**Hand-over after visit: arm for lander trials**

The customer is a service company that runs Mars sample-return rehearsals for mission teams. It builds its own lander mock-ups and wants a lander-mounted robotic arm: seven axes, torque-controlled. The arm takes sample tubes from a rover and loads them into a container on the deck. They need three a year, and their own fitters will maintain them.

**Work**
- 3 kg in the jaws at full reach, in Earth gravity; every joint at 15°/s.
- Reach from the shoulder at least 1.8 m. Stretched upright, no more than 2.6 m above the deck (hall door).
- Each joint turns at least ±150°.
- The lander may stand 15° off level.
- The arm feels contact at every joint, and reports grip force and jaw position.
- It holds its pose when power is cut.
- Tubes are 176 mm long, 18 mm in the body, 21 mm at both ends. They are picked up by the side or by an end, up to 3 mm off their expected place.
- A small camera watches the jaws. Its place must be resettable in repeatable steps.

**Fits**
- Deck: eight M6 on a 130 mm circle, two 6 mm dowels on the same circle 135° apart, round a 110 mm opening with access from below.
- Tool face: ISO 9409-1-50-4-M6.
- The lander's launch lock closes on an 8 mm cross pin at the gripper.
- Supply 28 V DC, 250 W; data by SpaceWire. The stop button has two poles.

**Conditions**
- Mass at most 26 kg; two people lift it on.
- Fine, gritty sand simulant in the air.
- A failed joint is to be changed within a working day, with hand tools.

**Money**
- Aim: €150,000 an arm for parts and bought work. They won't pay for tooling that three arms a year can't carry.

---

**1. The load that sizes the arm**

The worst steady case is the arm stretched level with 3 kg. I set 890 mm from shoulder to elbow, 810 mm to the wrist and 298 mm to the grip, 1,998 mm in all. The payload gives 3 × 9.81 × 1.998 = 59 N m at the shoulder. The arm's own weight adds about 170 N m by estimate, so the shoulder pitch holds about 229 N m and the elbow about 95.

On a 15° slope the yaw joint sees 229 × sin 15° = 59 N m, or about 62 if the links are also set off sideways. That, not friction, sizes joint 1.

**2. Links that pass each other**

A fork elbow keeps both links in one plane. At 150° of fold, Ø80 link roots 105 mm from the axis would be 2 × 105 × sin 15° = 54 mm apart, so they collide. I set the links side by side instead: 197 mm at elbow and wrist, 175 mm at the shoulder. Every joint gets ±170°. The price is a sideways moment and three corner housings.

**3. One joint outside, three strengths inside**

All seven joints share a Ø110 flange with sixteen M3 on a 104 mm circle.

- *Reduction.* A strain wave gear of 160:1 alone would ask 229 / 160 = 1.4 N m of the motor, before losses. The 70 mm motor lasts at 0.75. A planetary stage of 1 + 72/30 = 3.4 comes first, making 544:1. At 15°/s the motor turns at 1,360 rpm.
- *Grading.* Output is about motor torque × 544 × 0.6; joints 3 and 4 are rated a little lower.

| Joints | Motor | Rated | Needed | Controller limit | Reducer peak |
|---|---|---|---|---|---|
| 2 | 0.75 N m | 245 N m | 229 | 400 | 484 |
| 3, 4 | 0.42 N m | 130 N m | 95 | 225 | 229 |
| 1, 5, 6, 7 | 0.25 N m | 80 N m | 62 (joint 1) | 225 | 229 |

The smaller gear set lasts at 140 N m, too little for joint 2. The large motor and brake everywhere would add about 1.3 kg.

- *Bearing.* One slim crossed roller bearing, 80 × 96 × 8, carries each output. Joint 1's carries the whole arm, about 230 N and 240 N m: 2 × 240 / 0.088 + 0.44 × 230 = 5.6 kN, against 17.3 kN static. An emergency stop brings it to about 11 kN.
- *Output screws.* Sixteen M3 of class 12.9 grip 16 × 3.8 kN × 0.15 × 0.052 m = 474 N m. That is ample for 225 (twelve, at the other cups, grip 356) and thin for the shoulder, so diamond-coated friction shims lie at its barrel and cup. At an assumed friction of 0.4 the barrel's holds 16 × 3.8 kN × 0.4 × 0.052 m = 1,265 N m, and the cup's, where only twelve screws fit, 948. The torque goes from the sensor straight into the barrel. Eight fitted 3 mm dowels between sensor and hub carry none of it; they only keep those two from turning on each other while the barrel is off.
- *Brake.* A spring-applied brake sits on each motor shaft. The weakest holds 0.6 × 544 = 326 N m.

**4. Feeling contact through the dust**

A four-spoked 7075 wheel with strain gauges lies between reducer and link. A lip seal on the link's side would add its friction to the reading. The gap therefore has a felt ring that runs clear, then a greased labyrinth with gaps of 0.3 and 0.4 mm. The two electronics boxes breathe through sintered filters.

**5. Structure for three arms a year**

Castings would need patterns that nine corner housings a year can't repay, so necks, trays, barrels and cups are turned and milled from 7075.

The tubes are drawn 6061 with 1.5 mm walls, Ø75 × 463 and Ø60 × 482, together 0.8 kg. Carbon fibre could save only part of that. Whether drawn tube is stiff enough isn't shown: the arm's sag must be worked out, and corrected to within the 2 mm left at the jaws. Through its pin holes the upper tube sees at most 229,000 / 5,916 = 39 MPa under steady load, and about 230 at the holes' edges in an emergency stop, against a yield of 276. Stiffness decides: its bending moves the grip by less than 10 mm, and a Ø60 tube would double that.

**6. Boards, leads and the stop**

A joint controller measures 74 × 84 mm, a diagonal of 112, and doesn't fit a cup's 94 mm bore. Three boards lie in the shoulder box and four in the elbow box. The control unit stands on the base hatch and comes out through the deck opening.

Inside the arm, leads pass each joint through a stainless tube in its middle, which turns only with the output. The fullest is 47 % full. The four jacketed tool and camera cables would make that 92 %, so they run outside, tied to the tubes. Their M8 plugs have 3, 4, 5 and 6 poles and can't be swapped.

Motors and brakes have separate 28 V rails. The stop button opens both, so a back-driven motor can't hold a brake open.

**7. A gripper meant to forgive 3 mm**

A right- and left-hand screw moves both jaws 10 mm. The open mouth is 28 mm: 5 mm spare each side of the body. One 90° vee takes the side, a second the end. The second grips when its jaw has 1 of its 10 mm left, so an end has 9 mm to spare.

At 150 N a jaw, each of four flanks presses with 106 N. With friction of 0.2 they hold 85 N, against 29 N for 3 kg. A ring load cell and the motor's encoder report force and position. The camera's rail has index holes every 11 mm.

**Making**

- Housings, hubs, fittings: 7075, turned, then milled or drilled. Reducer registers are grade 6, bearing seats grade 6 or 7.
- Trays, gripper frame, box lids: milled. Round lids: turned. Hoods: 5052 sheet.
- Sun and planets: 16MnCr5, hobbed and hardened. Ring gear: 42CrMo4.
- Fingers: printed PA12, cheap to replace.
- Seals: cut from felt and rubber sheet. Boards: reflow soldered.
- Bought: motors, brakes, resolvers, strain wave sets, bearings, gauges, connectors, lead screw, gripper motor, felt wipers, friction shims. The large circular spline is made to order, in one piece with its housing.

**Assembly and service**

1. Ream the dowel holes of links, barrels and the shoulder's sensor at a trial assembly.
2. Build each actuator on the bench; check the reducer's run-out, 0.03 mm at most.
3. Bond and pin the tubes on their fittings in a jig.
4. Build outward from the base; plug in boards before closing lids.
5. Fit camera and gripper, then the outer harness.

An actuator comes out as a unit, with one plug for its motor side and one for its gauges; joint 7 has one more, for the tool's leads.

**Check against the brief**

- Payload at full reach: to be tested. By estimate it takes 229 of 245 N m, with only 7 % in hand. The links must be weighed first: if their own moment exceeds 186 N m, joint 2 needs a stronger motor.
- 15°/s: to be tested under load.
- Reach: met, 1,998 mm against 1,800. Height: met, 2,313 mm to the finger tips against 2,600.
- Travel: ±170° by layout; harness loops to be tested at both ends. Only the controller limits it, as there are no hard stops. They must be added, or a runaway joint tears its leads. Some poses still collide: the shoulder pitch can use its full travel only beside the deck's edge, the hand can meet the upper arm when the elbow is folded, and with the wrist folded back the camera rail, 286 mm long from the tool's axis, can strike the forearm 197 mm away. The controller must bar those poses, and the buyer be asked how near the edge the base stands.
- 15° slope: met by estimate, 62 of 80 N m.
- Contact sensing, grip force and jaw position: sensors provided; accuracy to be tested.
- Holding without power: met with the present brakes (816 N m against 229 at the shoulder, 326 against 95 elsewhere), to be tested again with weaker ones.
- Tube 3 mm off: to be tested. In the jaws' direction 9 − 3 = 6 mm are left for the arm's own error at an end, but only 5 − 3 = 2 mm at the body. An arm that bends by millimetres may not keep to that; if its measured error is larger, the jaws must open wider, and the gripper grows longer. Camera steps: met along the rail, every 11 mm; but round its one index screw the camera can turn some 10°, so the clamp needs a second.
- Deck: met, eight holes for M6 and two of 6 mm on 130 mm. Lock pin: met, 8 mm. Tool face: screws, recess diameter, dowel and outer rim met; recess depth and rim height to be checked against the standard. The tool flange is 75 mm across, so its face is turned down to 63 mm, 4 mm deep. That leaves 4 mm of its 8 mm floor, which 10 N m on the tool would load to about 5 MPa. SpaceWire: to be tested.
- 250 W: to be tested. All joints at rated torque and full speed would give 825 N m × 0.262 rad/s = 216 W before losses, 360 W with gears of 60 %, plus 45 W for brakes: too much. The control unit must share out the power; the speeds that this leaves have to be worked out and put to the buyer.
- Mass: the budget is 20 kg; the pieces add up to about 23 kg by estimate. Under 26 kg, or 11.5 kg for each of two people, to be weighed.
- Dust: to be tested. The gripper's screw and rods are open, so felt rings wipe them at both ends of each nut and guide; their drag on the grip reading is to be tested. Some sand can still reach the nuts through the slot for the load cell's lead, which must be plugged; the open gears need a cover.
- Joint change in a day: to be tested. In joints 1 to 4 the power and bus leads run through the middle, in joint 7 the tool's, and their contacts must first be drawn from a connector. Dowels at joint 2's cup and barrel would have to be reamed to each new unit, and the day would probably not be enough, so friction shims lie there. Each change takes two new ones, and their grip has to be tested at the reducer's peak, 484 N m.
- Cost: not costed; parts and bought work have yet to be priced against €150,000. Billet parts, drawn tubes, catalogue drives and the repeated joint serve it.

Other weak spots: an emergency stop while lowering 3 kg puts an estimated 420 to 450 N m on the shoulder, close to its reducer's 484. The brakes don't slip below the reducers' peaks, so a hard knock isn't relieved. It could break a reducer and drop the arm, so weaker brakes must stop and hold each joint's load but slip below its reducer's peak. Gear friction and the rotor's inertia resist that slip, so stop and knock tests must show that one torque can do both. The gripper's gear runs 0.2 mm from the guide rods; the tolerances between them must be added up.

**Brakes too strong**

The model that follows doesn't have the weaker brakes yet. They must be in it before its release.

design.py (build123d, millimetres) builds the pieces and their assembly, and ends with product, the parts list, where each made piece names the folder of its shop programs. Its other words: bodies: what moves as one, the first standing still; joins: how the copies of a body hold; joints: a tree, each at 0 in the pose drawn; couples: gears, screws, belts and cables; cables: drawn only; order: each copy with the way it comes from, and how far; show: about six seconds of the product at work; stands: false if it is held, hung or bolted down; mounted: what a wall, door or bench holds; yearly: how many are made in a year; spec: the ratings, loads, sizes and flows of such a product; drives: what moves each axis; tools: tool points with their payload; tolerances: datums, sizes and fits that matter, by piece. Part 1 of 5:

FILE: design.py
"""A seven-axis, torque-controlled arm that moves sample tubes on a Mars lander."""

import math
from collections import namedtuple

from build123d import *


Bolts = namedtuple("Bolts", "m pcd count start", defaults=(0,))  # thread, circle, number, first angle
PITCH = {2: 0.4, 2.5: 0.45, 3: 0.5, 4: 0.7, 5: 0.8, 6: 1, 8: 1.25}
CLEAR = {2: 2.4, 2.5: 2.9, 3: 3.4, 4: 4.5, 5: 5.5, 6: 6.6, 8: 9}
HEAD = {2: (3.8, 1.5), 2.5: (4.5, 2), 3: (5.5, 2.5), 4: (7, 3), 5: (8.5, 4), 6: (10, 5), 8: (13, 6)}  # ISO 4762 head and key
SUNK = 2.24  # ISO 10642 head, in thread diameters
EDGE = 0.3  # lead-in on every turned edge
FIT = 0.04  # play of a guiding spigot, off its diameter; the registers that centre a reducer or a motor's end shield are toleranced, and drawn line to line
SLIP = 0.12  # play of a spigot between links
PRESS = 0.03  # interference of a press fit
PIN_PRESS = 0.02  # the same on a small fitted dowel
SEAT = 0.012  # the same under a bearing ring or round a bush
BOND = 0.05  # glue gap, on the diameter

# ---- Skeleton
BASE_H = 180  # foot to the gap of joint 1
NECK = 120  # gap of a pitch or yaw joint to the next axis
FRONT = 98  # crossing of a corner's axes to the gap of its front joint
BRANCH_Z = -77  # a cup's branch, from its joint's gap
BRANCH_L = 105
UPPER_ARM = 890
FOREARM = 810
POSE = (-30, 105.4, -74.5, -96.6, 152.5, -33.7, 10.7)
TRAVEL = 170

# ---- Actuator, alike outside in all seven joints: z points to the output, and 0 is the top of the dark gap
RING_D = 110
FLANGE = Bolts(3, 104, 16, 11.25)
KEEPERS, KEEPER_SEAT, KEEPER_BORE, KEEPER_THREAD = Bolts(3, 102, 8, 22.5), 3.2, 6, 7  # clamp the bearing's outer ring
DOWEL_D, DOWEL_L, DOWEL_PLAY = 2.5, 10, 0.1  # clocks each flange
DOWEL_HOLE = DOWEL_D + DOWEL_PLAY
OUTPUT_PINS, OUTPUT_PIN_L = Bolts(3, FLANGE.pcd, 8, 22.5), 8  # fitted dowels keep the shoulder's sensor and hub from turning on each other while the barrel is off
SHIM_T = 0.1  # friction shims carry the shoulder's torque into barrel and cup, so that a new actuator needs no reaming there
OUTPUT_PIN_SEAT = OUTPUT_PINS.m - PIN_PRESS  # in the hub
SEAL_T, SEAL_BORE, DUST_T = 1.6, 102, 1  # the dark gap, and the felt ring in its mouth
MAZE_D, MAZE_GAP = 90.4, 0.4  # behind it a greased labyrinth: nothing rubs on the link's side of the torque sensor
MAIN_BORE, MAIN_D, MAIN_W, MAIN_TOP = 80, 96, 8, -2.5  # slim crossed roller bearing
MAIN_FOOT = MAIN_TOP - MAIN_W
INNER_LAND, OUTER_LAND = 85, 91  # shoulders that touch one ring only
CLAMP_GAP = 0.25
NUT_D, NUT_T, NUT_PITCH = 89, 5, 0.75
NUT_NOTCHES, NUT_NOTCH_H = Bolts(4, 90, 4, 45), 2.5  # for a pin spanner, in the rim of the unloaded side
HUB_T, HUB_BORE = 6, 74
SENSOR_SEAT, SENSOR_SPIGOT, SPIGOT_H = 78, 85, 2
OUT_Z = 8.5  # face that the next link seats on
OUT_T = 4  # that link's flange
SPOKE_Z, SPOKES, SPOKE_W, SPOKE_R, WINDOW_D, GAUGE_OUT = 2.5, 4, 10, 3.2, 72, 3.9  # torque sensor
WINDOW_T, WINDOW_SEAT = 0.5, 0.4  # rubber disc under the spokes, and the gap that its rim is squeezed to
GEAR_TOP, MOUNT_Z = -14, -20  # gear housing's flange; the link before seats on MOUNT_Z
MOUNT_T, MOUNT_PILOT, PILOT_H = 6, 94, 2.5
MOUNT_BACK = MOUNT_Z - MOUNT_T
SKIRT_D = 88

# Strain wave sets with hollow wave generators, and flexsplines of catalogue size; the large one lies behind the main bearing
Wave = namedtuple("Wave", "d width pd top cup way boss_d boss_bore boss_t plate_t stage spline boss")  # d: the register of the first stage
SET_25 = Wave(d=85, width=10, pd=63.5, top=-22.5, cup=24, way=66, boss_d=40, boss_bore=20, boss_t=5.3, plate_t=2, stage=-2.5,
              spline=Bolts(4, 75, 12, 15), boss=Bolts(6, 30, 8, 22.5))
SET_32 = Wave(d=84, width=14, pd=81.3, top=-44, cup=28, way=86, boss_d=52, boss_bore=26, boss_t=6.8, plate_t=2.5, stage=-21.5,
              spline=Bolts(2.5, 89, 6, 30), boss=Bolts(8, 40, 8, 22.5))
REGISTER_H, SPLINE_THREAD, BOSS_THREAD = 7, 6, 13.5  # of the large set
WAVE_RATIO, WASHER_T = 160, 2
WAVE_BORE, KEY_W, KEY_L, KEY_DEPTH = 20, 2, 8, 1.2  # DIN 6885 A
CLIP_GROOVE, CLIP_T = 19, 1.2  # DIN 471 for a shaft of 20

# Planetary stage, the same in all joints
MODULE, SUN_TEETH, PLANET_TEETH, RING_TEETH, PLANETS, BACKLASH = 0.8, 30, 21, 72, 3, 0.08
ORBIT = MODULE * (SUN_TEETH + PLANET_TEETH) / 2
PLANET_RATIO = 1 + RING_TEETH / SUN_TEETH
CARRIER_BEARING, CARRIER_SEAT = (25, 32, 4), -35  # 6705
RETAINER_BORE, RETAINER_D, RETAINER_T, RETAINER_GROOVE = 29.7, 33, 0.64, 0.8  # single-turn ring for a bore of 32
PLATE_HUB_D, PLATE_HUB_TOP, PLATE_RELIEF, DRUM_T = 37, -29, 0.6, 3
CARRIER_D, CARRIER_Z, CARRIER_T = 49, -40, 3.5
PIN_D, PIN_SEAT, PIN_HEAD, PIN_PLAY = 5, 4, 7, 0.2
BUSH_D, PLANET_W = 9, 5
PLANET_Z = CARRIER_Z - PIN_PLAY - PLANET_W
RING_GEAR_D, RING_GEAR_W, RING_GEAR_Z, RING_GEAR_PRESS = 64, 6, -45.7, 0.1
SPIGOT_SWELL = 0.05  # the large motor housing's spigot lies round the ring gear, and grows to size as that is pressed in
SUN_BORE, SUN_W, SUN_Z, SUN_ROOM = 19, 7.5, -46, 26.5
FELT_T, FELT_GRIP = 2, 0.4  # a felt ring in the sun's bore keeps the grease from the brake
SHAFT_TOP = SUN_Z + SUN_W - FELT_T

# Three graded drives; rated is the motor's lasting torque through 544 to 1 at 60 %, and the controller limits the peak
Size = namedtuple("Size", "prefix wave motor_d stack winding air_d rotor_bore brake_d brake_bore rated peak")
SMALL = Size("", SET_25, motor_d=50, stack=8, winding=4, air_d=35, rotor_bore=26, brake_d=46, brake_bore=25, rated=80, peak=225)
LONG = SMALL._replace(prefix="Long", stack=14, rated=130)
LARGE = Size("Large", SET_32, motor_d=70, stack=10, winding=5, air_d=51, rotor_bore=40, brake_d=66, brake_bore=42, rated=245, peak=400)
SIZES = (SMALL, LARGE, LONG, LONG, SMALL, SMALL, SMALL)
DRUM_D, WALL_Z, TAIL_T, HALL_T, AIR_GAP, RIM = 67, -51, 9, 2.5, 0.6, 1.6
LEAD_NOTCH, LEAD_ANGLE = 7, 60  # the stator's leads are laid from outside into an open slot, between two screws
LEAD_HOLE, LEAD_BORE, SLEEVE_L = 4, 3.1, 8  # grommet for a single lead
MOTOR_BEARING, FRONT_SEAT = (20, 27, 4), -52  # 6704
SHAFT_BORE, SHAFT_FLATS, FLATS_L = 16, 18, 4

# Rear bearing, brake and resolver, from the motor housing's tail
REAR_SEAT, SPRING_H, SHIELD_Z, SHIELD_SPIGOT, SHAFT_END = 0.5, 1.2, -2, 1.2, -6
BRAKE_FLANGE, BRAKE_DISC, BRAKE_Z = 1.5, 2, -15
CAP_Z = SHIELD_Z - BRAKE_FLANGE
CAP_T, CAP_WALL, CAP_LIP, CAP_FLOOR = 2, 1.5, 0.8, BRAKE_Z - 0.5
CONDUIT_BEARING = (15, 21, 4)  # 6702
RESOLVER_D, RESOLVER_W, RESOLVER_GAP_D = 37, 8, 24
CONDUIT_D, CONDUIT_BORE, CONDUIT_TUBE, CONDUIT_TOP, CONDUIT_EDGE = CONDUIT_BEARING[0], 14, 16, 22, 0.2
MOUTH_BORE, MOUTH_R, MOUTH_T, MOUTH_GAP, MOUTH_D = 13.2, 2.5, 3, 0.5, 20  # a flared nylon mouth at each end keeps the leads off the conduit's edges
COLLET_D, COLLET_TOP, COLLET_SLOTS, COLLET_SLOT_W, COLLET_SLOT_H = 17, 18.5, 4, 2, 9  # the torque sensor's slotted neck, which grips the conduit all round
PINCH_D, PINCH_W, PINCH_SLIT, PINCH_M, PINCH_Y, PINCH_SEAT, PINCH_BORE = 28, 7, 1, 2, 11.5, 3.5, 5  # the slit collar on that neck, and its screw
COUPLER_W, COUPLER_L, COUPLER_H, COUPLER_PLUG_L, COUPLER_PLUG_H = 4.6, 18, 7, 12, 6  # the actuator's connector, whose plug passes a conduit
TAG_W, TAG_T, TAG_PLUG = 7, 0.8, 4

# ---- Base
BODY_D, FOOT_D, FOOT_T = 98, 150, 8
FOOT = Bolts(6, 130, 8, 22.5)
FOOT_PIN_D, FOOT_PIN_ANGLES = 6, (0, 135)  # reamed for the deck's two dowels, which take the foot one way only
ACCESS_D = 4  # for a straight key
HATCH_D, HATCH_T, HATCH_SUNK, HATCH_WAY = 97, 3, 0.5, 80
HATCH = Bolts(3, 89, 4, 45)
SOCKET_Z, SOCKET_ANGLES, SOCKET_M, SOCKET_PITCH, SOCKET_PAD, SOCKET_FACE = -132, (0, 90, 270), 16, 1.5, 22, 45  # sunk in, clear of the keys' ways
PORT_M, PORT_PITCH, PORT_TAIL, PORT_STEP, PORT_PAD = 10, 0.75, 10, 18, 34  # an M8 connector for each cable of the harness
PORT_POLES = (3, 6, 5, 4)  # gripper motor, encoder, load cell and camera: no plug goes into another's socket
HARNESS_INLETS = (2, 3, 1, 0)  # the wrist's socket for each of them
BASE_PORTS = [(along, side * PORT_STEP / 2) for along, side in ((0, 1), (-PORT_STEP, 1), (-PORT_STEP, -1), (0, -1))]
UNIT_D, UNIT_H, UNIT_PLUG_R, UNIT_PLUG_H = 78, 10, 20, 12
UNIT = Bolts(3, 66, 4, 45)
UNIT_WAYS = {"supply": 9, "data": 7, "tool": 8, "trunk": 10}  # contacts in each of two rows; no two plugs are alike

# ---- Corners: neck, box and ribbed barrel are three screwed pieces
Box3 = namedtuple("Box3", "wide high corner rear neck vent")
SHOULDER = Box3(104, 104, 30, -100, 98, 8)
ELBOW = Box3(92, 98, 22, -100, 88, 5)
VENT_Z, VENT_GAP = 8, 0.5  # a filter on each side of the barrel's core lets the box breathe
WRIST_R, WRIST_TOP, WRIST_FOOT, WRIST_EDGE = 46, 47, -49, 12  # the wrist has the elbow's neck and no boards
WRIST_WALL, WRIST_ROOF, WRIST_COVE, LEDGE_Z = 2, 4, 5, -32
WRIST_PORTS = [(z, 6 + k * PORT_STEP / 2) for k, z in enumerate((14, -17) * 2)]  # z and x, staggered
BOX_FRONT, FRONT_T, SIDE_T, HOOD_T, HOOD_PLAY = 46, 6, 2.5, 1.5, 0.1
NECK_TOP, FLOOR_Z, NECK_WAY, NECK_T, NECK_BORE = -36, -29, 58, 7, 85
RECESS_D, RECESS_FROM, RECESS_TO = 92, 18, 64  # lightens the stout neck
CROWN = Bolts(4, 72, 8)  # neck to box
NOSE = Bolts(6, 60, 14)  # barrel to box: nine screws, two fitted dowels, and three empty places under the box's floor
NOSE_SCREWS, NOSE_PINS, NOSE_PIN_D, NOSE_PIN_L = (0, 1, 2, 3, 5, -5, -3, -2, -1), (4, -4), 6, 16
NOSE_PILOT, NOSE_WAY, NOSE_T = 44, 40, 9
CROWN_PIN, CROWN_PIN_L = Bolts(4, CROWN.pcd, 1, 22.5), 12  # clocks the neck
BARREL_END = FRONT - BOX_FRONT
CORE_AF, CORE_BORE, POCKET_R = 76, 72, 3.2  # the eight-sided core under the ribs
SUMP_W, SUMP_FRONT, SUMP_R, COVE_Y = 46, -52, 8.5, 35  # pocket under the boards; coves brace the front wall outside the barrel's screws
LID_T, LUG_W, LUG_L, LUG_H = 3, 36, 7, 9
LID_SCREW_Y, LID_SCREW_Z, HOOD_SCREW_Y = 31, -38, 12
BOARD_L, BOARD_W, BOARD_R, BOARD_T, BOARD_FRONT, STANDOFF_H, STUD_L = 74, 84, 2, 1.6, -2, 12, 6
BOARD_HOLES = [(x, side * y) for x, y in ((-69, 28), (-16, 33)) for side in (-1, 1)]
PLUG_PITCH, PLUG_H, PLUG_L, PLUG_OUT = 2, 6, 16, 7
PLUG_Y = {"in": -30, "motor": -11.5, "sensor": 7.5, "out": 30}
PLUG_WAYS = {"in": 10, "motor": 6, "sensor": 9, "out": 10}  # contacts in each of two rows

# ---- Cups, shells and tubes
CUP_END, RIM_BORE, RIM_H = -123, 87, 7
Lid = namedtuple("Lid", "high floor")
FLAT_LID, DEEP_LID = Lid(2, 2), Lid(8, 1.5)  # the shoulder's is dished for the cables' bends
CUP_LID = Bolts(2, 92, 12, 15)
BRANCH_D, BRANCH_BORE, SADDLE_R = 80, 76, 5
LINK_D, TAPPED_T, PLAIN_T = 92, 6, 4
LINK = Bolts(3, 86, 16, 11.25)
LINK_PIN_D, LINK_PIN_ANGLES = 3, (-45, 45)  # two fitted dowels, reamed through both flanges, let a link go on one way only
LINK_PIN_SEAT = LINK_PIN_D - PIN_PRESS  # in the tapped flange
SHELL_END, SHELL_BORE, SHELL_STEP, POCKET_W, KEY_WAY, KEY_SEAL_T = -89, 91, -43, 29, 4, 1
CONE_END = 104
ROLL = BRANCH_L - SHELL_END  # axis 2 to the gap of joint 3
UPPER_D, FORE_D, TUBE_WALL, LAP = 75, 60, 1.5, 24
TUBE_GAP = 0.3  # glue gap in the unmachined bore of a drawn tube, on the diameter
UPPER_COLLAR, WRIST_COLLAR, ROOT_COLLAR = 12, 8, 28
TUBE_PIN_D, TUBE_PIN_L, TUBE_PINS = 3, 4, 4
UPPER_START = ROLL + CONE_END + UPPER_COLLAR
UPPER_L = UPPER_ARM - BRANCH_L - UPPER_COLLAR - UPPER_START
FORE_START = FRONT - SHELL_END + ROOT_COLLAR
FORE_L = FOREARM - BRANCH_L - WRIST_COLLAR - FORE_START
TIE_W, TIE_T, TIE_TAIL, BUNDLE_D, TAPE_W, TAPE_T = 3.6, 1.1, 12, 11, 14, 0.4

# ---- Tool side
COVER_D, COVER_STEP_D, TOOL_Z, TOOL_T = 75, 80, -120, 8
TOOL = Bolts(6, 50, 4, 45)  # ISO 9409-1-50-4-M6
TOOL_PILOT, TOOL_PILOT_H, TOOL_PIN, TOOL_WAY, CONTACT_T = 31.5, 4, 6, 25, 1.6
TOOL_RIM_D, TOOL_RIM_H = 63, 4  # the face's outer rim, turned down from the cover
OUTLET_Z, OUTLET_LEAN = -62, 45  # the camera's lead leaves the cover here
INLINE_L, INLINE_PLUG_L, INLINE_AT, INLINE_ANGLE = 15, 13, (39.5, 5), 300  # plugs of the tool's leads: y and z on the wrist's wall, and on joint 7's cap
RAIL_T, RAIL_W, RAIL_ROOT, RAIL_END, RAIL_EAR = 4, 50, 48.5, 286, 33
SLOT_W, SLOT_FROM, SLOT_TO = 9, 70, 274
INDEX_D, INDEX_FIRST, INDEX_PITCH, INDEX_COUNT, INDEX_Y = 3, 78, 11, 19, 21.5
CAMERA_AT, CASE_W, CASE_H, CASE_R, CAMERA_W, CAMERA_H, LENS_D, CASE_SCREW_X = 166, 38, 14, 4, 24, 11, 19, 15.5
CLAMP_L, CLAMP_T, INDEX_M, CAMERA_PLAY = 42, 4, 2.5, 0.2

# ---- Gripper: z points away from the tool flange, and the jaws slide along x
GRIP_L, GRIP_W, FRAME_H, FRAME_FLOOR, FRAME_WALL, WELL_L = 180, 52, 29, 5, 2.5, 150
BLOCK_X, BLOCK_TOP, BLOCK_SCREW = 61, 49.5, (82, 22)
SPINDLE_Z, SPINDLE_D, SPINDLE_LEAD, JOURNAL_D, ROD_D, ROD_Y, GUIDE_D = 38, 6, 1, 4, 5, 15.5, 7
END_PLAY, GEAR_HUB_L, GEAR_HUB_WALL, FLAT_DEPTH, SET_M, SET_L = 0.8, 7, 3.5, 0.5, 3, 4
PINION_TEETH, WHEEL_TEETH, WHEEL_W, WHEEL_BORE = 21, 30, 6, 8
DRIVE_Z = SPINDLE_Z - MODULE * (PINION_TEETH + WHEEL_TEETH) / 2
DRIVE_D, DRIVE_L, DRIVE_X, DRIVE_SHAFT, DRIVE_PILOT, DRIVE_THREAD = 22, 56, 12, 4, 12, 4
DRIVE_SCREWS = Bolts(2.5, 17, 4, 45)
BRACKET_T, BRACKET_W, BRACKET_TOP, BRACKET_SCREW_Y = 6.5, 44, 30.5, 17
JAW_X, JAW_L, JAW_FOOT, JAW_TOP = 21, 30, 29.5, 50
STROKE = BLOCK_X - JAW_X - JAW_L  # each jaw opens until it meets its end block
JAW_BORE, JAW_NUT_L, CELL_X, CELL_D, CELL_BORE, CELL_T, CELL_WAY = 13, 16, 25, 12.7, 6.4, 4, 3  # a nut pushes its jaw through a ring
JAW_NUT_X, CELL_LEAD_X = CELL_X + CELL_T, CELL_X + CELL_T / 2
NUT_FLOAT = 0.6  # room each way for the screw that keys a nut
WIPER_D = 10  # felt rings that wipe the lead screw, on the jaw's inner face and on the nut's outer end
CELL_PLUG, CELL_PLUG_AT = (16, 8, 5), (-44, -12)  # the load cell's connector on the frame's floor
NUT_KEY_X, NUT_KEY_L, ROD_SCREW_X, ROD_SCREW_L = JAW_NUT_X + JAW_NUT_L / 2, 6, 85, 8
FINGER_SCREW_X, FINGER_SCREW_Y, POST_X, POST_Z, POST_D, POST_L = (27, 46), 8.7, 43, 45, 17, 19
FINGER_W, FINGER_T, FINGER_HEEL, CLAW_W, CLAW_X, CLAW_TOP, GRIP_Z = 28, 4, 54, 33, (4, 19), 95, 80
VEE_R, END_SEAT, END_GRIP = 4, 9, 1  # root of both vees; depth of the upright one, and the jaws' travel at which it grips
DISH_R, DISH_AT = 24, (45, 85)
BAR_D, BAR_L, BAR_FLAT, BAR_SCREW_Y = 15, 42, 6, 8.5
HOOK_Z, HOOK_D, HOOK_L, HOOK_PIN, HOOK_PIN_L, HOOK_PIN_AT, HOOK_STUB, HOOK_STUB_L = 18, 14, 19, 8, 50, 12, 10, 14
GRIP_LEAD = (10.5, 8.5)  # y and z of the motor lead's way through the bracket
SAMPLE_D, SAMPLE_HEAD, SAMPLE_END_D, SAMPLE_FROM, SAMPLE_NECK, SAMPLE_TO, SAMPLE_CAP = 18, 24, 21, -97, -30, 71, 11


# ---- Outlines that several pieces use

def broken(profile):
    """A turned outline (diameter, z), counter-clockwise, with a chamfer on each square outside corner."""
    points = []
    for before, here, after in zip(profile[-1:] + profile, profile, profile[1:] + profile[:1]):
        a, b = (Vector((q[0] - p[0]) / 2, q[1] - p[1]) for p, q in ((before, here), (here, after)))
        size = here[2] if len(here) > 2 else min(EDGE, a.length / 3, b.length / 3)
        a, b = a.normalized(), b.normalized()
        if here[0] and size and a.cross(b).Z > 0.99:
            points += [(here[0] - 2 * size * a.X, here[1] - size * a.Y), (here[0] + 2 * size * b.X, here[1] + size * b.Y)]
        else:
            points.append(here[:2])
    return points


def section(profile):
    with BuildSketch(Plane.XZ) as half:
        Polygon(*[(d / 2, z) for d, z in broken(profile)], align=None)
    return half.sketch


def ring(bore, d, low, high):
    return [(bore, low), (d, low), (d, high), (bore, high)]


def polar(radius, angle):
    return radius * math.cos(math.radians(angle)), radius * math.sin(math.radians(angle))


def angles(bolts):
    return [bolts.start + k * 360 / bolts.count for k in range(bolts.count)]


def spots(bolts):
    return [polar(bolts.pcd / 2, angle) for angle in angles(bolts)]


def circle_of(bolts):
    return PolarLocations(bolts.pcd / 2, bolts.count, bolts.start)


def core(m):
    return m - PITCH[m]


def blind(m, depth):
    """Sizes of a blind tapped hole: core, thread, thread depth and drilled depth."""
    return core(m) / 2, m / 2, depth, depth + 3 * PITCH[m]


def flank(teeth, radius, thinner):
    """Half the angle that an involute tooth of 20 degrees takes at this radius."""
    pitch = MODULE * teeth / 2
    base = pitch * math.cos(math.radians(20))
    roll = [math.tan(a) - a for a in (math.radians(20), math.acos(min(base / radius, 1)))]
    return math.degrees((math.pi * MODULE / 2 - thinner) / (2 * pitch) + roll[0] - roll[1])


def toothed(teeth, addendum=1, dedendum=1.25, thinner=BACKLASH):
    pitch = MODULE * teeth / 2
    root, tip = pitch - dedendum * MODULE, pitch + addendum * MODULE
    foot = max(root, pitch * math.cos(math.radians(20)))
    with BuildSketch() as wheel:
        with BuildLine():
            for k in range(teeth):
                middle = k * 360 / teeth
                left, right = ([polar(r, middle + side * flank(teeth, r, thinner)) for r in (root, foot, pitch, tip)] for side in (-1, 1))
                for side in (left, right):
                    if foot > root:
                        Line(*side[:2])
                    ThreePointArc(*side[1:])
                Line(left[-1], right[-1])
                Line(right[0], polar(root, middle + 360 / teeth - flank(teeth, root, thinner)))
        make_face()
    return wheel.sketch


def box_outline(box, inset=0):
    """A corner box seen along x."""
    with BuildSketch(Plane.YZ) as outline:
        RectangleRounded(box.wide - 2 * inset, box.high - 2 * inset, box.corner - inset)
    return outline.sketch


def facet(angle):
    """One of the eight flats of a ribbed piece's core; its x runs along the axis."""
    return Plane((*polar(CORE_AF / 2, angle), 0), x_dir=(0, 0, 1), z_dir=(*polar(1, angle), 0))


CUP_SPOTS = [(x, y) for x, y in spots(FLANGE) if x < 0 or abs(y) > BRANCH_D / 2]  # none behind the branch
NOSE_SPOTS, NOSE_PIN_SPOTS = ([spots(NOSE)[k] for k in places] for places in (NOSE_SCREWS, NOSE_PINS))
DOWEL_AT = (FLANGE.pcd / 2, 0)
LINK_PINS = [polar(LINK.pcd / 2, angle) for angle in LINK_PIN_ANGLES]
FOOT_PINS = [polar(FOOT.pcd / 2, angle) for angle in FOOT_PIN_ANGLES]


# ---- Actuator: places that follow from its size

def boss_z(wave):
    return wave.top + wave.cup


def washer_z(wave):
    return boss_z(wave) - wave.boss_t - WASHER_T


def teeth_foot(wave):
    """Like the three after it, counted from the first stage."""
    return wave.top - wave.width - wave.stage


def plate_top(wave):
    return teeth_foot(wave) - PLATE_RELIEF * (wave == SET_32)


def plate_back(wave):
    return plate_top(wave) - wave.plate_t


def drum_z(wave):
    return (plate_top(wave) - REGISTER_H - CLAMP_GAP if wave == SET_32 else plate_back(wave)) - DRUM_T


def stack_top(size):
    return WALL_Z - 1 - size.winding


def stack_z(size):
    return stack_top(size) - size.stack


def tail_z(size):
    return stack_z(size) - size.winding - HALL_T - 2


def tail_d(size):
    return size.motor_d + 11


def tail_bolts(size):
    return Bolts(2.5, size.motor_d + 6, 3)


def coupler_x(size):
    return -size.motor_d / 2 - 2.5


def lead_way(size):
    """The round end of the slot for the stator's leads; its x points outward."""
    return Rot(0, 0, LEAD_ANGLE) * Pos((size.motor_d + LEAD_NOTCH + 1) / 2, 0, 0)


def lead_slot(size):
    with BuildSketch() as slot, Locations(lead_way(size)), Locations((LEAD_NOTCH / 2, 0)):
        SlotCenterToCenter(LEAD_NOTCH, LEAD_NOTCH)
    return slot.sketch


def brake_lead_at(size):
    return polar(size.brake_d / 2 - 1.5, -105)


RESOLVER_LEAD_AT, WIRE_HOLE = polar(RESOLVER_D / 2 - 3.5, -90), 2


def nose_z(size):
    """The resolver cap's nose reaches into the brake."""
    return SHAFT_END - 0.5 if size == LARGE else BRAKE_Z + 3


def conduit_seat(size):
    return nose_z(size) - CAP_LIP - CONDUIT_BEARING[2]


def resolver_z(size):
    return conduit_seat(size) - 0.5 - RESOLVER_W


def cap_end(size):
    return resolver_z(size) - MOUTH_GAP - MOUTH_T


def conduit_end(size):
    return size.wave.stage + tail_z(size) + resolver_z(size)


# ---- Actuator: pieces that the shop makes

RING_BACK = GEAR_TOP + CLAMP_GAP
BEARING_RING = [(MAIN_D, RING_BACK), (RING_D, RING_BACK), (RING_D, -SEAL_T), (SEAL_BORE - 1, -SEAL_T), (SEAL_BORE - 1, -MAZE_GAP),
                (OUTER_LAND, -MAZE_GAP), (OUTER_LAND, MAIN_TOP), (MAIN_D, MAIN_TOP)]


def make_bearing_ring():
    with BuildPart() as piece:
        revolve(section(BEARING_RING))
        with Locations(Plane.YX.offset(-RING_BACK)), circle_of(KEEPERS):
            CounterBoreHole(*blind(KEEPERS.m, KEEPER_THREAD))
    return piece.part


def flat_seal(bore, d, thickness):
    with BuildPart() as piece:
        with BuildSketch():
            Circle(d / 2)
            Circle(bore / 2, mode=Mode.SUBTRACT)
        extrude(amount=thickness)
    return piece.part


def make_seal():
    """Glued under the output hub, where it covers the screw holes and catches dust ahead of the labyrinth; it runs clear of the bearing ring."""
    return flat_seal(SEAL_BORE, RING_D - 0.5, DUST_T)


HUB_END = MAIN_FOOT - NUT_T
OUTPUT_HUB = [(HUB_BORE, HUB_END), (MAIN_BORE, HUB_END, 0.6), (MAIN_BORE, MAIN_TOP), (INNER_LAND, MAIN_TOP), (INNER_LAND, MAIN_TOP + MAZE_GAP),
              (MAZE_D, MAIN_TOP + MAZE_GAP), (MAZE_D, 0), (RING_D, 0), (RING_D, HUB_T), (SENSOR_SEAT, HUB_T),
              (SENSOR_SEAT, SPOKE_Z - WINDOW_SEAT), (HUB_BORE, SPOKE_Z - WINDOW_SEAT)]


def make_output_hub(wave=SET_25):
    with BuildPart() as piece:
        revolve(section(OUTPUT_HUB))
        with circle_of(FLANGE):
            Hole(FLANGE.m / 2)
        with Locations(DOWEL_AT):
            Hole(DOWEL_D / 2)
        if wave == SET_32:
            with circle_of(OUTPUT_PINS):
                Hole(OUTPUT_PIN_SEAT / 2)
    return piece.part


RING_NUT = [(MAIN_BORE, HUB_END, 0), (NUT_D, HUB_END, 0), (NUT_D, MAIN_FOOT - 0.4), (INNER_LAND + 1, MAIN_FOOT - 0.4), (INNER_LAND + 1, MAIN_FOOT), (MAIN_BORE, MAIN_FOOT)]


def make_ring_nut():
    """Set with locking compound; the web behind it leaves it no room to come off."""
    with BuildPart() as piece:
        revolve(section(RING_NUT))
        with BuildSketch(Plane.XY.offset(HUB_END)), circle_of(NUT_NOTCHES):
            Circle(NUT_NOTCHES.m / 2)
        extrude(amount=NUT_NOTCH_H, mode=Mode.SUBTRACT)
    return piece.part


WEB_Z, SKIRT_END = HUB_END - 0.5, SET_25.stage + drum_z(SET_25)
GEAR_FLANGE = [(MOUNT_PILOT - SLIP, MOUNT_Z), (RING_D, MOUNT_Z), (RING_D, GEAR_TOP), (MAIN_D, GEAR_TOP), (MAIN_D, MAIN_FOOT), (OUTER_LAND, MAIN_FOOT), (OUTER_LAND, WEB_Z)]
GEAR_HOUSING = [(SET_25.way, SET_25.top), (SET_25.d, SET_25.top), (SET_25.d, SKIRT_END), (SKIRT_D, SKIRT_END), (SKIRT_D, MOUNT_Z - PILOT_H),
                (MOUNT_PILOT - SLIP, MOUNT_Z - PILOT_H), *GEAR_FLANGE, (SET_25.way, WEB_Z)]


def gear_case(profile):
    """What carries a circular spline, with the flange between the bearing ring and the link before."""
    with BuildPart() as piece:
        revolve(section(profile))
        with circle_of(FLANGE):
            Hole(FLANGE.m / 2)
        with Locations(Plane.YX.offset(-MOUNT_Z)), circle_of(KEEPERS):
            CounterBoreHole(CLEAR[KEEPERS.m] / 2, KEEPER_BORE / 2, KEEPER_SEAT, MOUNT_T)
        with Locations(DOWEL_AT):
            Hole(DOWEL_D / 2)
    return piece.part


def make_gear_housing():
    with BuildPart() as piece:
        add(gear_case(GEAR_HOUSING))
        with circle_of(SET_25.spline):
            Hole(SET_25.spline.m / 2)
    return piece.part


SPIGOT_BORE, COLLET_NECK = SENSOR_SPIGOT - 3, COLLET_D - FIT


def sensor_profile(wave, trench=True):
    """trench: with the room between spigot and neck, which is milled."""
    seat, nose, rim, face = boss_z(wave), boss_z(wave) - 4, OUT_Z + SPIGOT_H, OUT_Z - SHIM_T * (wave == SET_32)
    inner = [(SPIGOT_BORE, rim, 0), (SPIGOT_BORE, OUT_Z), (COLLET_NECK, OUT_Z)] if trench else [(COLLET_NECK, rim)]
    return [(CONDUIT_D + FIT, nose), (wave.boss_bore, nose), (wave.boss_bore, seat), (wave.boss_d - 1, seat), (wave.boss_d - 1, SPOKE_Z),
            (SENSOR_SEAT, SPOKE_Z), (SENSOR_SEAT, HUB_T), (RING_D, HUB_T), (RING_D, face), (SENSOR_SPIGOT - SLIP, face),
            (SENSOR_SPIGOT - SLIP, rim), *inner, (COLLET_NECK, COLLET_TOP), (CONDUIT_D + FIT, COLLET_TOP)]


def sensor_windows(wave):
    with BuildSketch() as windows:
        Circle(WINDOW_D / 2)
        Circle(wave.boss_d / 2, mode=Mode.SUBTRACT)
        with PolarLocations(WINDOW_D / 4, SPOKES):
            Rectangle(WINDOW_D / 2 + 2, SPOKE_W, mode=Mode.SUBTRACT)
        fillet(windows.vertices(), SPOKE_R)
    return windows.sketch


def make_torque_sensor(wave=SET_25):
    with BuildPart() as piece:
        revolve(section(sensor_profile(wave)))
        extrude(sensor_windows(wave), OUT_Z + 1, mode=Mode.SUBTRACT)
        with Locations(Plane.YX.offset(-boss_z(wave))), circle_of(wave.boss):
            if wave == SET_32:
                CounterBoreHole(*blind(wave.boss.m, BOSS_THREAD))
            else:
                Hole(wave.boss.m / 2)
        with circle_of(FLANGE):
            Hole(CLEAR[FLANGE.m] / 2)
        with Locations(DOWEL_AT):
            Hole(DOWEL_HOLE / 2)
        if wave == SET_32:
            with circle_of(OUTPUT_PINS):
                Hole(OUTPUT_PINS.m / 2)
        with BuildSketch(Plane.XY.offset(COLLET_TOP)), PolarLocations(COLLET_D / 2, COLLET_SLOTS):
            Rectangle(COLLET_D / 2, COLLET_SLOT_W)
        extrude(amount=-COLLET_SLOT_H, mode=Mode.SUBTRACT)
    return piece.part


CONDUIT_CLAMP = ring(COLLET_D, PINCH_D, -PINCH_W / 2, PINCH_W / 2)
PINCH_PLANE = Plane((PINCH_SEAT, PINCH_Y, 0), z_dir=(1, 0, 0))


def make_conduit_clamp():
    """Its screw is set to 0.25 N m; the conduit then holds 3 N m, and keeps the zero at which the resolver was calibrated."""
    with BuildPart() as piece:
        revolve(section(CONDUIT_CLAMP))
        Box(PINCH_SLIT, PINCH_D, PINCH_W, align=(Align.CENTER, Align.MIN, Align.CENTER), mode=Mode.SUBTRACT)
        with Locations(PINCH_PLANE):
            Cylinder(PINCH_BORE / 2, PINCH_D / 2, align=(Align.CENTER, Align.CENTER, Align.MIN), mode=Mode.SUBTRACT)
            Hole(CLEAR[PINCH_M] / 2, PINCH_SEAT)
            Hole(PINCH_M / 2)
    return piece.part


def make_window_seal(wave=SET_25):
    """Shuts the windows between the spokes: grease stays in the gear, and grit out of it."""
    return flat_seal(wave.boss_d - 1, SENSOR_SEAT - 0.5, WINDOW_T)


def make_shaft_seal():
    return flat_seal(CONDUIT_D - FELT_GRIP, SUN_BORE, FELT_T)


def washer_outline(wave):
    with BuildSketch() as flat:
        Circle(wave.boss_d / 2 + 0.5)
        Circle(wave.boss_bore / 2 - 1, mode=Mode.SUBTRACT)
        with circle_of(wave.boss):
            Circle(CLEAR[wave.boss.m] / 2, mode=Mode.SUBTRACT)
    return flat.sketch


def make_boss_washer(wave=SET_25):
    with BuildPart() as piece:
        extrude(washer_outline(wave), WASHER_T)
    return piece.part


WAVE_FOOT = CARRIER_SEAT + CARRIER_BEARING[2]


def plate_profile(wave):
    """A lip and a retaining ring hold the bearing against the wave generator's thrust, which turns with the load."""
    seat, lip, back = CARRIER_BEARING[1] - SEAT, CARRIER_SEAT - 1, plate_back(wave)
    if wave == SET_32:  # dished into the wave generator
        under, over = CARRIER_D + 3, [(CARRIER_D + 8, plate_top(wave)), (CARRIER_D + 8, lip + wave.plate_t), (PLATE_HUB_D, lip + wave.plate_t)]
    else:
        under, over = PLATE_HUB_D, [(PLATE_HUB_D, plate_top(wave))]
    return [(CARRIER_BEARING[1] - 2, lip), (under, lip), (under, back), (wave.d, back), (wave.d, plate_top(wave)), *over, (PLATE_HUB_D, PLATE_HUB_TOP),
            (seat, PLATE_HUB_TOP), (seat, WAVE_FOOT + RETAINER_GROOVE, 0), (RETAINER_D, WAVE_FOOT + RETAINER_GROOVE), (RETAINER_D, WAVE_FOOT), (seat, WAVE_FOOT, 0),
            (seat, CARRIER_SEAT), (CARRIER_BEARING[1] - 2, CARRIER_SEAT)]


def make_carrier_plate(wave=SET_25):
    with BuildPart() as piece:
        revolve(section(plate_profile(wave)))
        if wave == SET_25:
            with BuildSketch(Plane.XY.offset(plate_top(wave))):  # clears the flexspline's lip
                Circle(wave.way / 2)
                Circle(PLATE_HUB_D / 2, mode=Mode.SUBTRACT)
            extrude(amount=-PLATE_RELIEF, mode=Mode.SUBTRACT)
            with circle_of(wave.spline):
                Hole(CLEAR[wave.spline.m] / 2)
    return piece.part


KEY_Z = (WAVE_FOOT + MOUNT_Z) / 2
CLIP_TOP = MOUNT_Z + CLIP_T + 0.1
CARRIER = [(SHAFT_BORE, SUN_Z + SUN_W + 0.5), (SUN_ROOM, SUN_Z + SUN_W + 0.5), (SUN_ROOM, CARRIER_Z), (CARRIER_D, CARRIER_Z), (CARRIER_D, CARRIER_Z + CARRIER_T),
           (CARRIER_BEARING[0] + 2, CARRIER_Z + CARRIER_T), (CARRIER_BEARING[0] + 2, CARRIER_SEAT), (CARRIER_BEARING[0], CARRIER_SEAT),
           (CARRIER_BEARING[0], WAVE_FOOT - 0.2), (WAVE_BORE, WAVE_FOOT - 0.2), (WAVE_BORE, MOUNT_Z, 0), (CLIP_GROOVE, MOUNT_Z), (CLIP_GROOVE, CLIP_TOP),
           (WAVE_BORE, CLIP_TOP, 0), (WAVE_BORE, CLIP_TOP + 2), (SHAFT_BORE, CLIP_TOP + 2)]


def make_carrier():
    with BuildPart() as piece:
        revolve(section(CARRIER))
        with PolarLocations(ORBIT, PLANETS):
            Hole(PIN_SEAT / 2)
        with BuildSketch(Plane.YZ.offset(WAVE_BORE / 2 - KEY_DEPTH)), Locations((0, KEY_Z)):
            SlotOverall(KEY_L, KEY_W, 90)
        extrude(amount=KEY_W, mode=Mode.SUBTRACT)
    return piece.part


PIN_NECK = PLANET_Z - PIN_PLAY
PLANET_PIN = [(0, PIN_NECK - 1), (PIN_HEAD, PIN_NECK - 1), (PIN_HEAD, PIN_NECK), (PIN_D - 0.03, PIN_NECK), (PIN_D - 0.03, CARRIER_Z, 0),
              (PIN_SEAT + PRESS, CARRIER_Z), (PIN_SEAT + PRESS, CARRIER_Z + CARRIER_T), (0, CARRIER_Z + CARRIER_T)]


def make_planet_pin():
    with BuildPart() as piece:
        revolve(section(PLANET_PIN))
    return piece.part


def spur_gear(teeth, bore, width):
    with BuildPart() as piece:
        extrude(toothed(teeth), width)
        Hole(bore / 2)
        chamfer(piece.edges().filter_by(GeomType.CIRCLE).filter_by(lambda edge: edge.is_closed), EDGE)
    return piece.part


def make_planet():
    return spur_gear(PLANET_TEETH, BUSH_D - SEAT, PLANET_W)


def make_sun():
    return spur_gear(SUN_TEETH, SUN_BORE, SUN_W)


RING_FORM = dict(addendum=1.25, dedendum=0.8, thinner=-BACKLASH)  # the ring's gaps are the teeth of this wheel
RING_GEAR = ring(MODULE * (RING_TEETH - 2), RING_GEAR_D + RING_GEAR_PRESS, 0, RING_GEAR_W)


def make_ring_gear():
    with BuildPart() as piece:
        revolve(section(RING_GEAR))
        extrude(toothed(RING_TEETH, **RING_FORM), RING_GEAR_W, mode=Mode.SUBTRACT)
    return piece.part


FRONT_LIP = FRONT_SEAT + MOTOR_BEARING[2]
NOTCH_H = 5.5


def spigot_d(size):
    """A motor housing's register, as turned."""
    return size.wave.d - (SPIGOT_SWELL if size == LARGE else 0)


def motor_housing_profile(size):
    tail, waist, flange, front = tail_z(size), size.motor_d + 3, drum_z(size.wave), plate_back(size.wave)
    if size == LARGE:  # its spigot clamps the carrier plate in the circular spline
        drum = [(waist, flange), (MOUNT_PILOT - 0.5, flange), (MOUNT_PILOT - 0.5, flange + DRUM_T), (spigot_d(size), flange + DRUM_T)]
    else:
        drum = [(waist, WALL_Z + 2), (DRUM_D, WALL_Z + 2), (DRUM_D, flange), (spigot_d(size), flange)]
    return [(size.motor_d + BOND, tail), (tail_d(size) - FIT, tail), (tail_d(size) - FIT, tail + TAIL_T), (waist, tail + TAIL_T), *drum,
            (spigot_d(size), front), (RING_GEAR_D, front), (RING_GEAR_D, RING_GEAR_Z), (RING_GEAR_D - 4, RING_GEAR_Z),
            (RING_GEAR_D - 4, FRONT_LIP + 1), (MOTOR_BEARING[1] - 2, FRONT_LIP + 1), (MOTOR_BEARING[1] - 2, FRONT_LIP), (MOTOR_BEARING[1], FRONT_LIP),
            (MOTOR_BEARING[1], WALL_Z), (size.motor_d - 1.2, WALL_Z), (size.motor_d - 1.2, stack_top(size), 0), (size.motor_d + BOND, stack_top(size))]


def make_motor_housing(size=SMALL):
    with BuildPart() as piece:
        revolve(section(motor_housing_profile(size)))
        with circle_of(size.wave.spline):
            Hole(CLEAR[size.wave.spline.m] / 2)
        with Locations((0, 0, tail_z(size) + TAIL_T)), circle_of(tail_bolts(size)):
            Hole(tail_bolts(size).m / 2, TAIL_T)
        with Locations(lead_way(size)), Locations((0, 0, tail_z(size) + NOTCH_H)):
            Box(2 * LEAD_NOTCH, LEAD_NOTCH, TAIL_T, align=(Align.CENTER, Align.CENTER, Align.MAX), mode=Mode.SUBTRACT)
    return piece.part


JOURNAL, SUN_SEAT, ROTOR_OVER = MOTOR_BEARING[0] + SEAT, SUN_BORE + PRESS, 2


def shaft_profile(size, stock=0):
    """stock: what is left on both journals and the sun's seat, to be ground off."""
    end, rear, low, high = tail_z(size) + SHAFT_END, tail_z(size) + REAR_SEAT, stack_z(size) - ROTOR_OVER, stack_top(size) + ROTOR_OVER
    journal, shoulder, land = JOURNAL + stock, MOTOR_BEARING[0] + 2, rear + MOTOR_BEARING[2]
    return [(SHAFT_BORE, end), (SUN_BORE - 0.02, end), (SUN_BORE - 0.02, rear - 1.5), (journal, rear - 0.5), (journal, land), (shoulder, land), (shoulder, low),
            (size.rotor_bore - 0.03, low), (size.rotor_bore - 0.03, high), (size.rotor_bore + 2, high), (size.rotor_bore + 2, high + 1.4), (shoulder, high + 1.4),
            (shoulder, FRONT_SEAT), (journal, FRONT_SEAT), (journal, SUN_Z - 1), (SUN_SEAT + stock, SUN_Z),
            (SUN_SEAT + stock, SHAFT_TOP, EDGE + stock / 2), (SHAFT_BORE, SHAFT_TOP)]


def make_motor_shaft(size=SMALL):
    with BuildPart() as piece:
        revolve(section(shaft_profile(size)))
        with Locations((0, 0, tail_z(size) + SHAFT_END)), PolarLocations(SHAFT_FLATS / 2, 2):  # two flats drive the brake disc
            Box(2, SUN_BORE, FLATS_L, align=(Align.MIN, Align.CENTER, Align.MIN), mode=Mode.SUBTRACT)
    return piece.part


def shield_profile(size):
    bore, land, spigot = MOTOR_BEARING[0] + 2, REAR_SEAT + MOTOR_BEARING[2], size.motor_d + BOND
    return [(bore, SHIELD_Z), (tail_d(size) - FIT, SHIELD_Z), (tail_d(size) - FIT, 0), (spigot, 0), (spigot, SHIELD_SPIGOT), (MOTOR_BEARING[1] + 3, SHIELD_SPIGOT),
            (MOTOR_BEARING[1] + 3, land), (MOTOR_BEARING[1], land), (MOTOR_BEARING[1], REAR_SEAT - SPRING_H), (bore, REAR_SEAT - SPRING_H)]


def tail_piece(profile, size):
    """A turned piece on the motor's tail, with holes for its three screws and a slot for the stator's leads."""
    with BuildPart() as piece:
        revolve(section(profile))
        with circle_of(tail_bolts(size)):
            Hole(CLEAR[tail_bolts(size).m] / 2)
        extrude(lead_slot(size), CAP_T - CAP_Z, dir=(0, 0, -1), mode=Mode.SUBTRACT)
    return piece.part


def make_end_shield(size=SMALL):
    return tail_piece(shield_profile(size), size)


def cap_profile(size, trench=True):
    """The conduit's bearing, the resolver and the cable guide lie in one bore. trench: with the brake's room round the nose, which is milled."""
    nose, seat, back, room, tail = nose_z(size), conduit_seat(size), resolver_z(size), size.brake_d + 1, tail_d(size)
    outer, shell, step = CONDUIT_BEARING[1] - SEAT, room + 2 * CAP_WALL, CAP_FLOOR - CAP_WALL
    inner = [(room, CAP_FLOOR), (size.brake_bore - 1, CAP_FLOOR), (size.brake_bore - 1, nose, 0)] if trench else [(room, nose)]
    return [(outer - 2, nose - CAP_LIP), (outer, nose - CAP_LIP), (outer, seat), (RESOLVER_D - 4, seat), (RESOLVER_D - 4, back + RESOLVER_W),
            (RESOLVER_D + BOND, back + RESOLVER_W), (RESOLVER_D + BOND, cap_end(size)), (RESOLVER_D + 3, cap_end(size)), (RESOLVER_D + 3, step), (shell, step),
            (shell, CAP_Z - CAP_T), (tail + 3, CAP_Z - CAP_T), (tail + 3, 0), (tail, 0), (tail, CAP_Z), (room, CAP_Z), *inner, (outer - 2, nose)]


def make_resolver_cap(size=SMALL):
    with BuildPart() as piece:
        add(tail_piece(cap_profile(size), size))
        with Locations(brake_lead_at(size)):
            Hole(WIRE_HOLE / 2)
    return piece.part


def make_conduit(size=SMALL):
    """Keeps the cables off the turning shaft, and brings the output's angle back to the resolver."""
    with BuildPart() as piece:
        revolve(section([(d, z, CONDUIT_EDGE * (d == CONDUIT_BORE)) for d, z in ring(CONDUIT_BORE, CONDUIT_D, conduit_end(size), CONDUIT_TOP)]))
    return piece.part


GUIDE_END = -MOUTH_GAP - MOUTH_T
CABLE_GUIDE = [(MOUTH_BORE, GUIDE_END, 0), (RESOLVER_D, GUIDE_END), (RESOLVER_D, 0), (RESOLVER_D - 4, 0), (RESOLVER_D - 4, -MOUTH_GAP), (MOUTH_BORE, -MOUTH_GAP)]
CONDUIT_BUSH = [(MOUTH_BORE, MOUTH_T, 0), (MOUTH_BORE, 0), (CONDUIT_D + BOND, 0), (CONDUIT_D + BOND, -MOUTH_T), (MOUTH_D, -MOUTH_T), (MOUTH_D, MOUTH_T)]


def flared(profile):
    """A turned piece whose outline begins at the mouth of its bore, which is rounded."""
    with BuildPart() as piece:
        revolve(section(profile))
        fillet(piece.edges().filter_by(GeomType.CIRCLE).filter_by_position(Axis.Z, profile[0][1], profile[0][1]).sort_by(SortBy.RADIUS)[0], MOUTH_R)
    return piece.part


def make_cable_guide():
    """The rear mouth: it stands still with the housing, as the leads do here, and the conduit turns clear of it."""
    with BuildPart() as piece:
        add(flared(CABLE_GUIDE))
        with Locations(RESOLVER_LEAD_AT):
            Hole(WIRE_HOLE / 2)
    return piece.part


def make_conduit_bush():
    """The front mouth: it turns with the output, as the leads do here."""
    return flared(CONDUIT_BUSH)


# ---- Actuator: bought units

def turned(profile):
    with BuildPart() as piece:
        revolve(section(profile))
    return piece.part


def bearing_rings(bore, d, width, low):
    """Inner and outer ring; the rolling elements are drawn as a ridge on the inner one"""
    pitch, middle, ridge = (bore + d) / 2, low + width / 2, (d - bore) / 8
    track = [(pitch, middle - ridge, 0), (pitch + 2 * ridge, middle, 0), (pitch, middle + ridge, 0)]
    inner = [(bore, low), (pitch, low, 0), *track, (pitch, low + width, 0), (bore, low + width)]
    outer = [(pitch + 0.1, low, 0), (d, low), (d, low + width), (pitch + 0.1, low + width, 0), *[(x + 0.1, z, 0) for x, z, _ in track[::-1]]]
    return turned(inner), turned(outer)


def make_circular_spline(wave=SET_25):
    with BuildPart() as piece:
        revolve(section(ring(wave.pd + 0.1, wave.d, wave.top - wave.width, wave.top)))  # its fine teeth are drawn smooth
        with circle_of(wave.spline):
            Hole(CLEAR[wave.spline.m] / 2)
    return piece.part


TEETH_END = SET_32.stage + plate_top(SET_32)

SPLINE_END = TEETH_END - REGISTER_H
LARGE_SPLINE = [(SET_32.way, SET_32.top), (SET_32.pd + 0.1, SET_32.top), (SET_32.pd + 0.1, TEETH_END), (SET_32.d, TEETH_END), (SET_32.d, SPLINE_END),
                (MOUNT_PILOT - SLIP, SPLINE_END), (MOUNT_PILOT - SLIP, MOUNT_Z + SHIM_T), (RING_D, MOUNT_Z + SHIM_T), *GEAR_FLANGE[2:], (SET_32.way, WEB_Z)]


def make_large_circular_spline():
    """Teeth, tube and flange are one piece of steel, with no hole near the teeth: at peak torque it goes 0.03 out of round, a free catalogue ring 0.06."""
    with BuildPart() as piece:
        add(gear_case(LARGE_SPLINE))
        with Locations((0, 0, SPLINE_END)), circle_of(SET_32.spline):
            Hole(SET_32.spline.m / 2, SPLINE_THREAD)
    return piece.part


def make_friction_shim():
    """One lies on each side of the shoulder's actuator; a new actuator gets new ones."""
    with BuildPart() as piece:
        add(flat_seal(MOUNT_PILOT, RING_D - 0.5, SHIM_T))
        with circle_of(FLANGE):
            Hole(CLEAR[FLANGE.m] / 2)
        with Locations(DOWEL_AT):
            Hole(DOWEL_HOLE / 2)
    return piece.part


def make_flexspline(wave=SET_25):
    outside, inside, seat, lip = wave.pd - 0.4, wave.pd - 2, boss_z(wave), wave.top - wave.width
    with BuildPart() as piece:
        revolve(section([(wave.boss_bore, seat - wave.boss_t), (wave.boss_d, seat - wave.boss_t), (wave.boss_d, seat - 1.1), (inside - 4, seat - 1.1), (inside, seat - 3.1),
                         (inside, lip, 0), (outside, lip, 0), (outside, seat - 2.8), (outside - 4.8, seat - 0.4),
                         (wave.boss_d, seat - 0.4), (wave.boss_d, seat, 0), (wave.boss_bore, seat)]))
        with circle_of(wave.boss):
            Hole(CLEAR[wave.boss.m] / 2)
    return piece.part


def make_wave_generator(wave=SET_25):
    outside, hub, low, high = wave.pd - 2.4, CARRIER_BEARING[0] + 2, teeth_foot(wave) + 0.3, wave.top - wave.stage - 0.5
    with BuildPart() as piece:
        revolve(section([(WAVE_BORE, WAVE_FOOT), (hub, WAVE_FOOT), (hub, WAVE_FOOT + 4), (outside - 18, WAVE_FOOT + 4), (outside - 18, low),
                         (outside, low), (outside, high), (outside - 4, high), (outside - 4, high - 1.5), (outside - 12, high - 1.5),
                         (outside - 12, high), (outside - 18, high), (outside - 18, MOUNT_Z - 3.5), (hub, MOUNT_Z - 3.5), (hub, MOUNT_Z), (WAVE_BORE, MOUNT_Z)]))
        with Locations((WAVE_BORE / 2, 0, KEY_Z)):
            Box(2, KEY_W, 2 * KEY_L, mode=Mode.SUBTRACT)
    return piece.part


def make_key():
    with BuildPart() as piece:
        with BuildSketch(Plane.YZ.offset(WAVE_BORE / 2 - KEY_DEPTH)), Locations((0, KEY_Z)):
            SlotOverall(KEY_L, KEY_W, 90)
        extrude(amount=KEY_W)
    return piece.part


def make_circlip():
    with BuildPart() as piece:
        with BuildSketch(Plane.XY.offset(MOUNT_Z)):
            with Locations((0, 0.5)):
                Circle(CLIP_GROOVE / 2 + 2.1)
            with Locations((0, -CLIP_GROOVE / 2 - 1)):
                RectangleRounded(11.6, 5, 1)
                Rectangle(3.6, 8, mode=Mode.SUBTRACT)
            Circle(CLIP_GROOVE / 2, mode=Mode.SUBTRACT)
        extrude(amount=CLIP_T)
    return piece.part


def make_retaining_ring():
    with BuildPart() as piece:
        with BuildSketch(Plane.XY.offset(WAVE_FOOT)):
            Circle(RETAINER_D / 2)
            Circle(RETAINER_BORE / 2, mode=Mode.SUBTRACT)
            with Locations((RETAINER_D / 2, 0)):
                Rectangle(6, 4, mode=Mode.SUBTRACT)
        extrude(amount=RETAINER_T)
    return piece.part


def make_stator(size=SMALL):
    inside, outside, low, high = size.air_d + 2.6, size.motor_d - 2 * RIM, stack_z(size), stack_top(size)
    end = low - size.winding - HALL_T
    with BuildPart() as piece:
        revolve(section([(size.air_d, low), (inside, low), (inside, end, 0), (outside, end, 0), (outside, low), (size.motor_d, low), (size.motor_d, high, 0),
                         (outside, high), (outside, high + size.winding, 1.2), (inside, high + size.winding, 1.2), (inside, high), (size.air_d, high)]))
        with Locations((0, 0, high + size.winding)), PolarLocations((inside + outside) / 4, 18):  # gaps between the coils
            Box((outside - inside) / 2 + 1, 0.8, size.winding, mode=Mode.SUBTRACT)
        with Locations(lead_way(size)), Locations((1.5, 0, end + HALL_T / 2)):  # terminal of the phases, the Hall sensors and the thermistor
            Box(8.3, LEAD_NOTCH - 1, HALL_T, align=(Align.MAX, Align.CENTER, Align.CENTER))
    return piece.part


def make_rotor(size=SMALL):
    with BuildPart() as piece:
        revolve(section(ring(size.rotor_bore, size.air_d - 2 * AIR_GAP, stack_z(size) - ROTOR_OVER, stack_top(size) + ROTOR_OVER)))
    return piece.part


def make_wave_spring():
    sheet, rise = 0.25, (SPRING_H - 0.25) / 2
    rims = [Edge.make_spline([(*polar(d / 2, a), rise + rise * math.cos(math.radians(3 * a))) for a in range(0, 360, 15)], periodic=True)
            for d in (MOTOR_BEARING[1] - 3, MOTOR_BEARING[1] - 0.6)]
    with BuildPart() as piece:
        extrude(Face.make_surface_from_curves(*rims), sheet, dir=(0, 0, 1))
    return piece.part


DISC_Z = CAP_Z - BRAKE_DISC


def make_brake_body(size=SMALL):
    bore, d, flange = size.brake_bore, size.brake_d, tail_d(size) - 0.1
    return tail_piece([(bore, BRAKE_Z), (d, BRAKE_Z), (d, CAP_Z), (flange, CAP_Z), (flange, SHIELD_Z), (bore, SHIELD_Z), (bore, CAP_Z), (d - 5, CAP_Z),
                       (d - 5, DISC_Z), (bore, DISC_Z)], size)


def make_brake_disc(size=SMALL):
    low, hub, rim = SHAFT_END + 0.3, SUN_BORE + 4, size.brake_d - 7
    with BuildPart() as piece:
        revolve(section([(0, low), (hub, low), (hub, DISC_Z), (rim, DISC_Z), (rim, CAP_Z), (hub, CAP_Z), (hub, SHIELD_Z - 0.5), (0, SHIELD_Z - 0.5)]))
        with BuildSketch(Plane.XY.offset(low)):
            Circle(SUN_BORE / 2)
            Rectangle(SHAFT_FLATS + FIT, 2 * SUN_BORE, mode=Mode.INTERSECT)
        extrude(amount=FLATS_L, mode=Mode.SUBTRACT)
    return piece.part


def gauge_r(wave):
    return wave.boss_d / 2 + GAUGE_OUT


def make_gauges(wave=SET_25):
    """Two foil gauges on the flanks of each spoke, and the tag where both bridges end in a plug."""
    with BuildPart() as piece:
        with Locations((0, 0, (SPOKE_Z + OUT_Z) / 2)), PolarLocations(gauge_r(wave), SPOKES), GridLocations(0, SPOKE_W + 0.3, 1, 2):
            Box(3, 0.3, 4)
        with Locations((gauge_r(wave), 0, OUT_Z)):
            Box(TAG_W, TAG_W, TAG_T, align=(Align.CENTER, Align.CENTER, Align.MIN))
            Box(TAG_PLUG, TAG_W - 1, TAG_T + TAG_PLUG, align=(Align.CENTER, Align.CENTER, Align.MIN))
    return piece.part


def connector(length, plug_length):
    """A socket, glued on by its back, and its plug. Leads are clicked into the socket's ends by their crimp contacts."""
    with BuildPart() as piece:
        Box(COUPLER_W, length, COUPLER_H, align=(Align.CENTER, Align.CENTER, Align.MAX))
        Box(COUPLER_W, plug_length, COUPLER_H + COUPLER_PLUG_H, align=(Align.CENTER, Align.CENTER, Align.MAX))
    return piece.part


def make_stator_sleeve():
    return turned(ring(LEAD_NOTCH - 1, LEAD_NOTCH - BOND, CAP_Z - CAP_T - 0.5, 1))


# ---- Base

HATCH_Z = -BASE_H + HATCH_SUNK + HATCH_T
BASE = [(HATCH_D, -BASE_H), (FOOT_D, -BASE_H), (FOOT_D, FOOT_T - BASE_H), (BODY_D, FOOT_T - BASE_H), (BODY_D, MOUNT_BACK), (RING_D, MOUNT_BACK),
        (RING_D, MOUNT_Z), (MOUNT_PILOT, MOUNT_Z), (MOUNT_PILOT, SOCKET_Z + 14), (HATCH_WAY, SOCKET_Z + 14),
        (HATCH_WAY, HATCH_Z), (HATCH_D, HATCH_Z)]


def socket_plane(angle):
    return Plane((*polar(SOCKET_FACE, angle), SOCKET_Z), x_dir=(0, 0, 1), z_dir=(*polar(1, angle), 0))
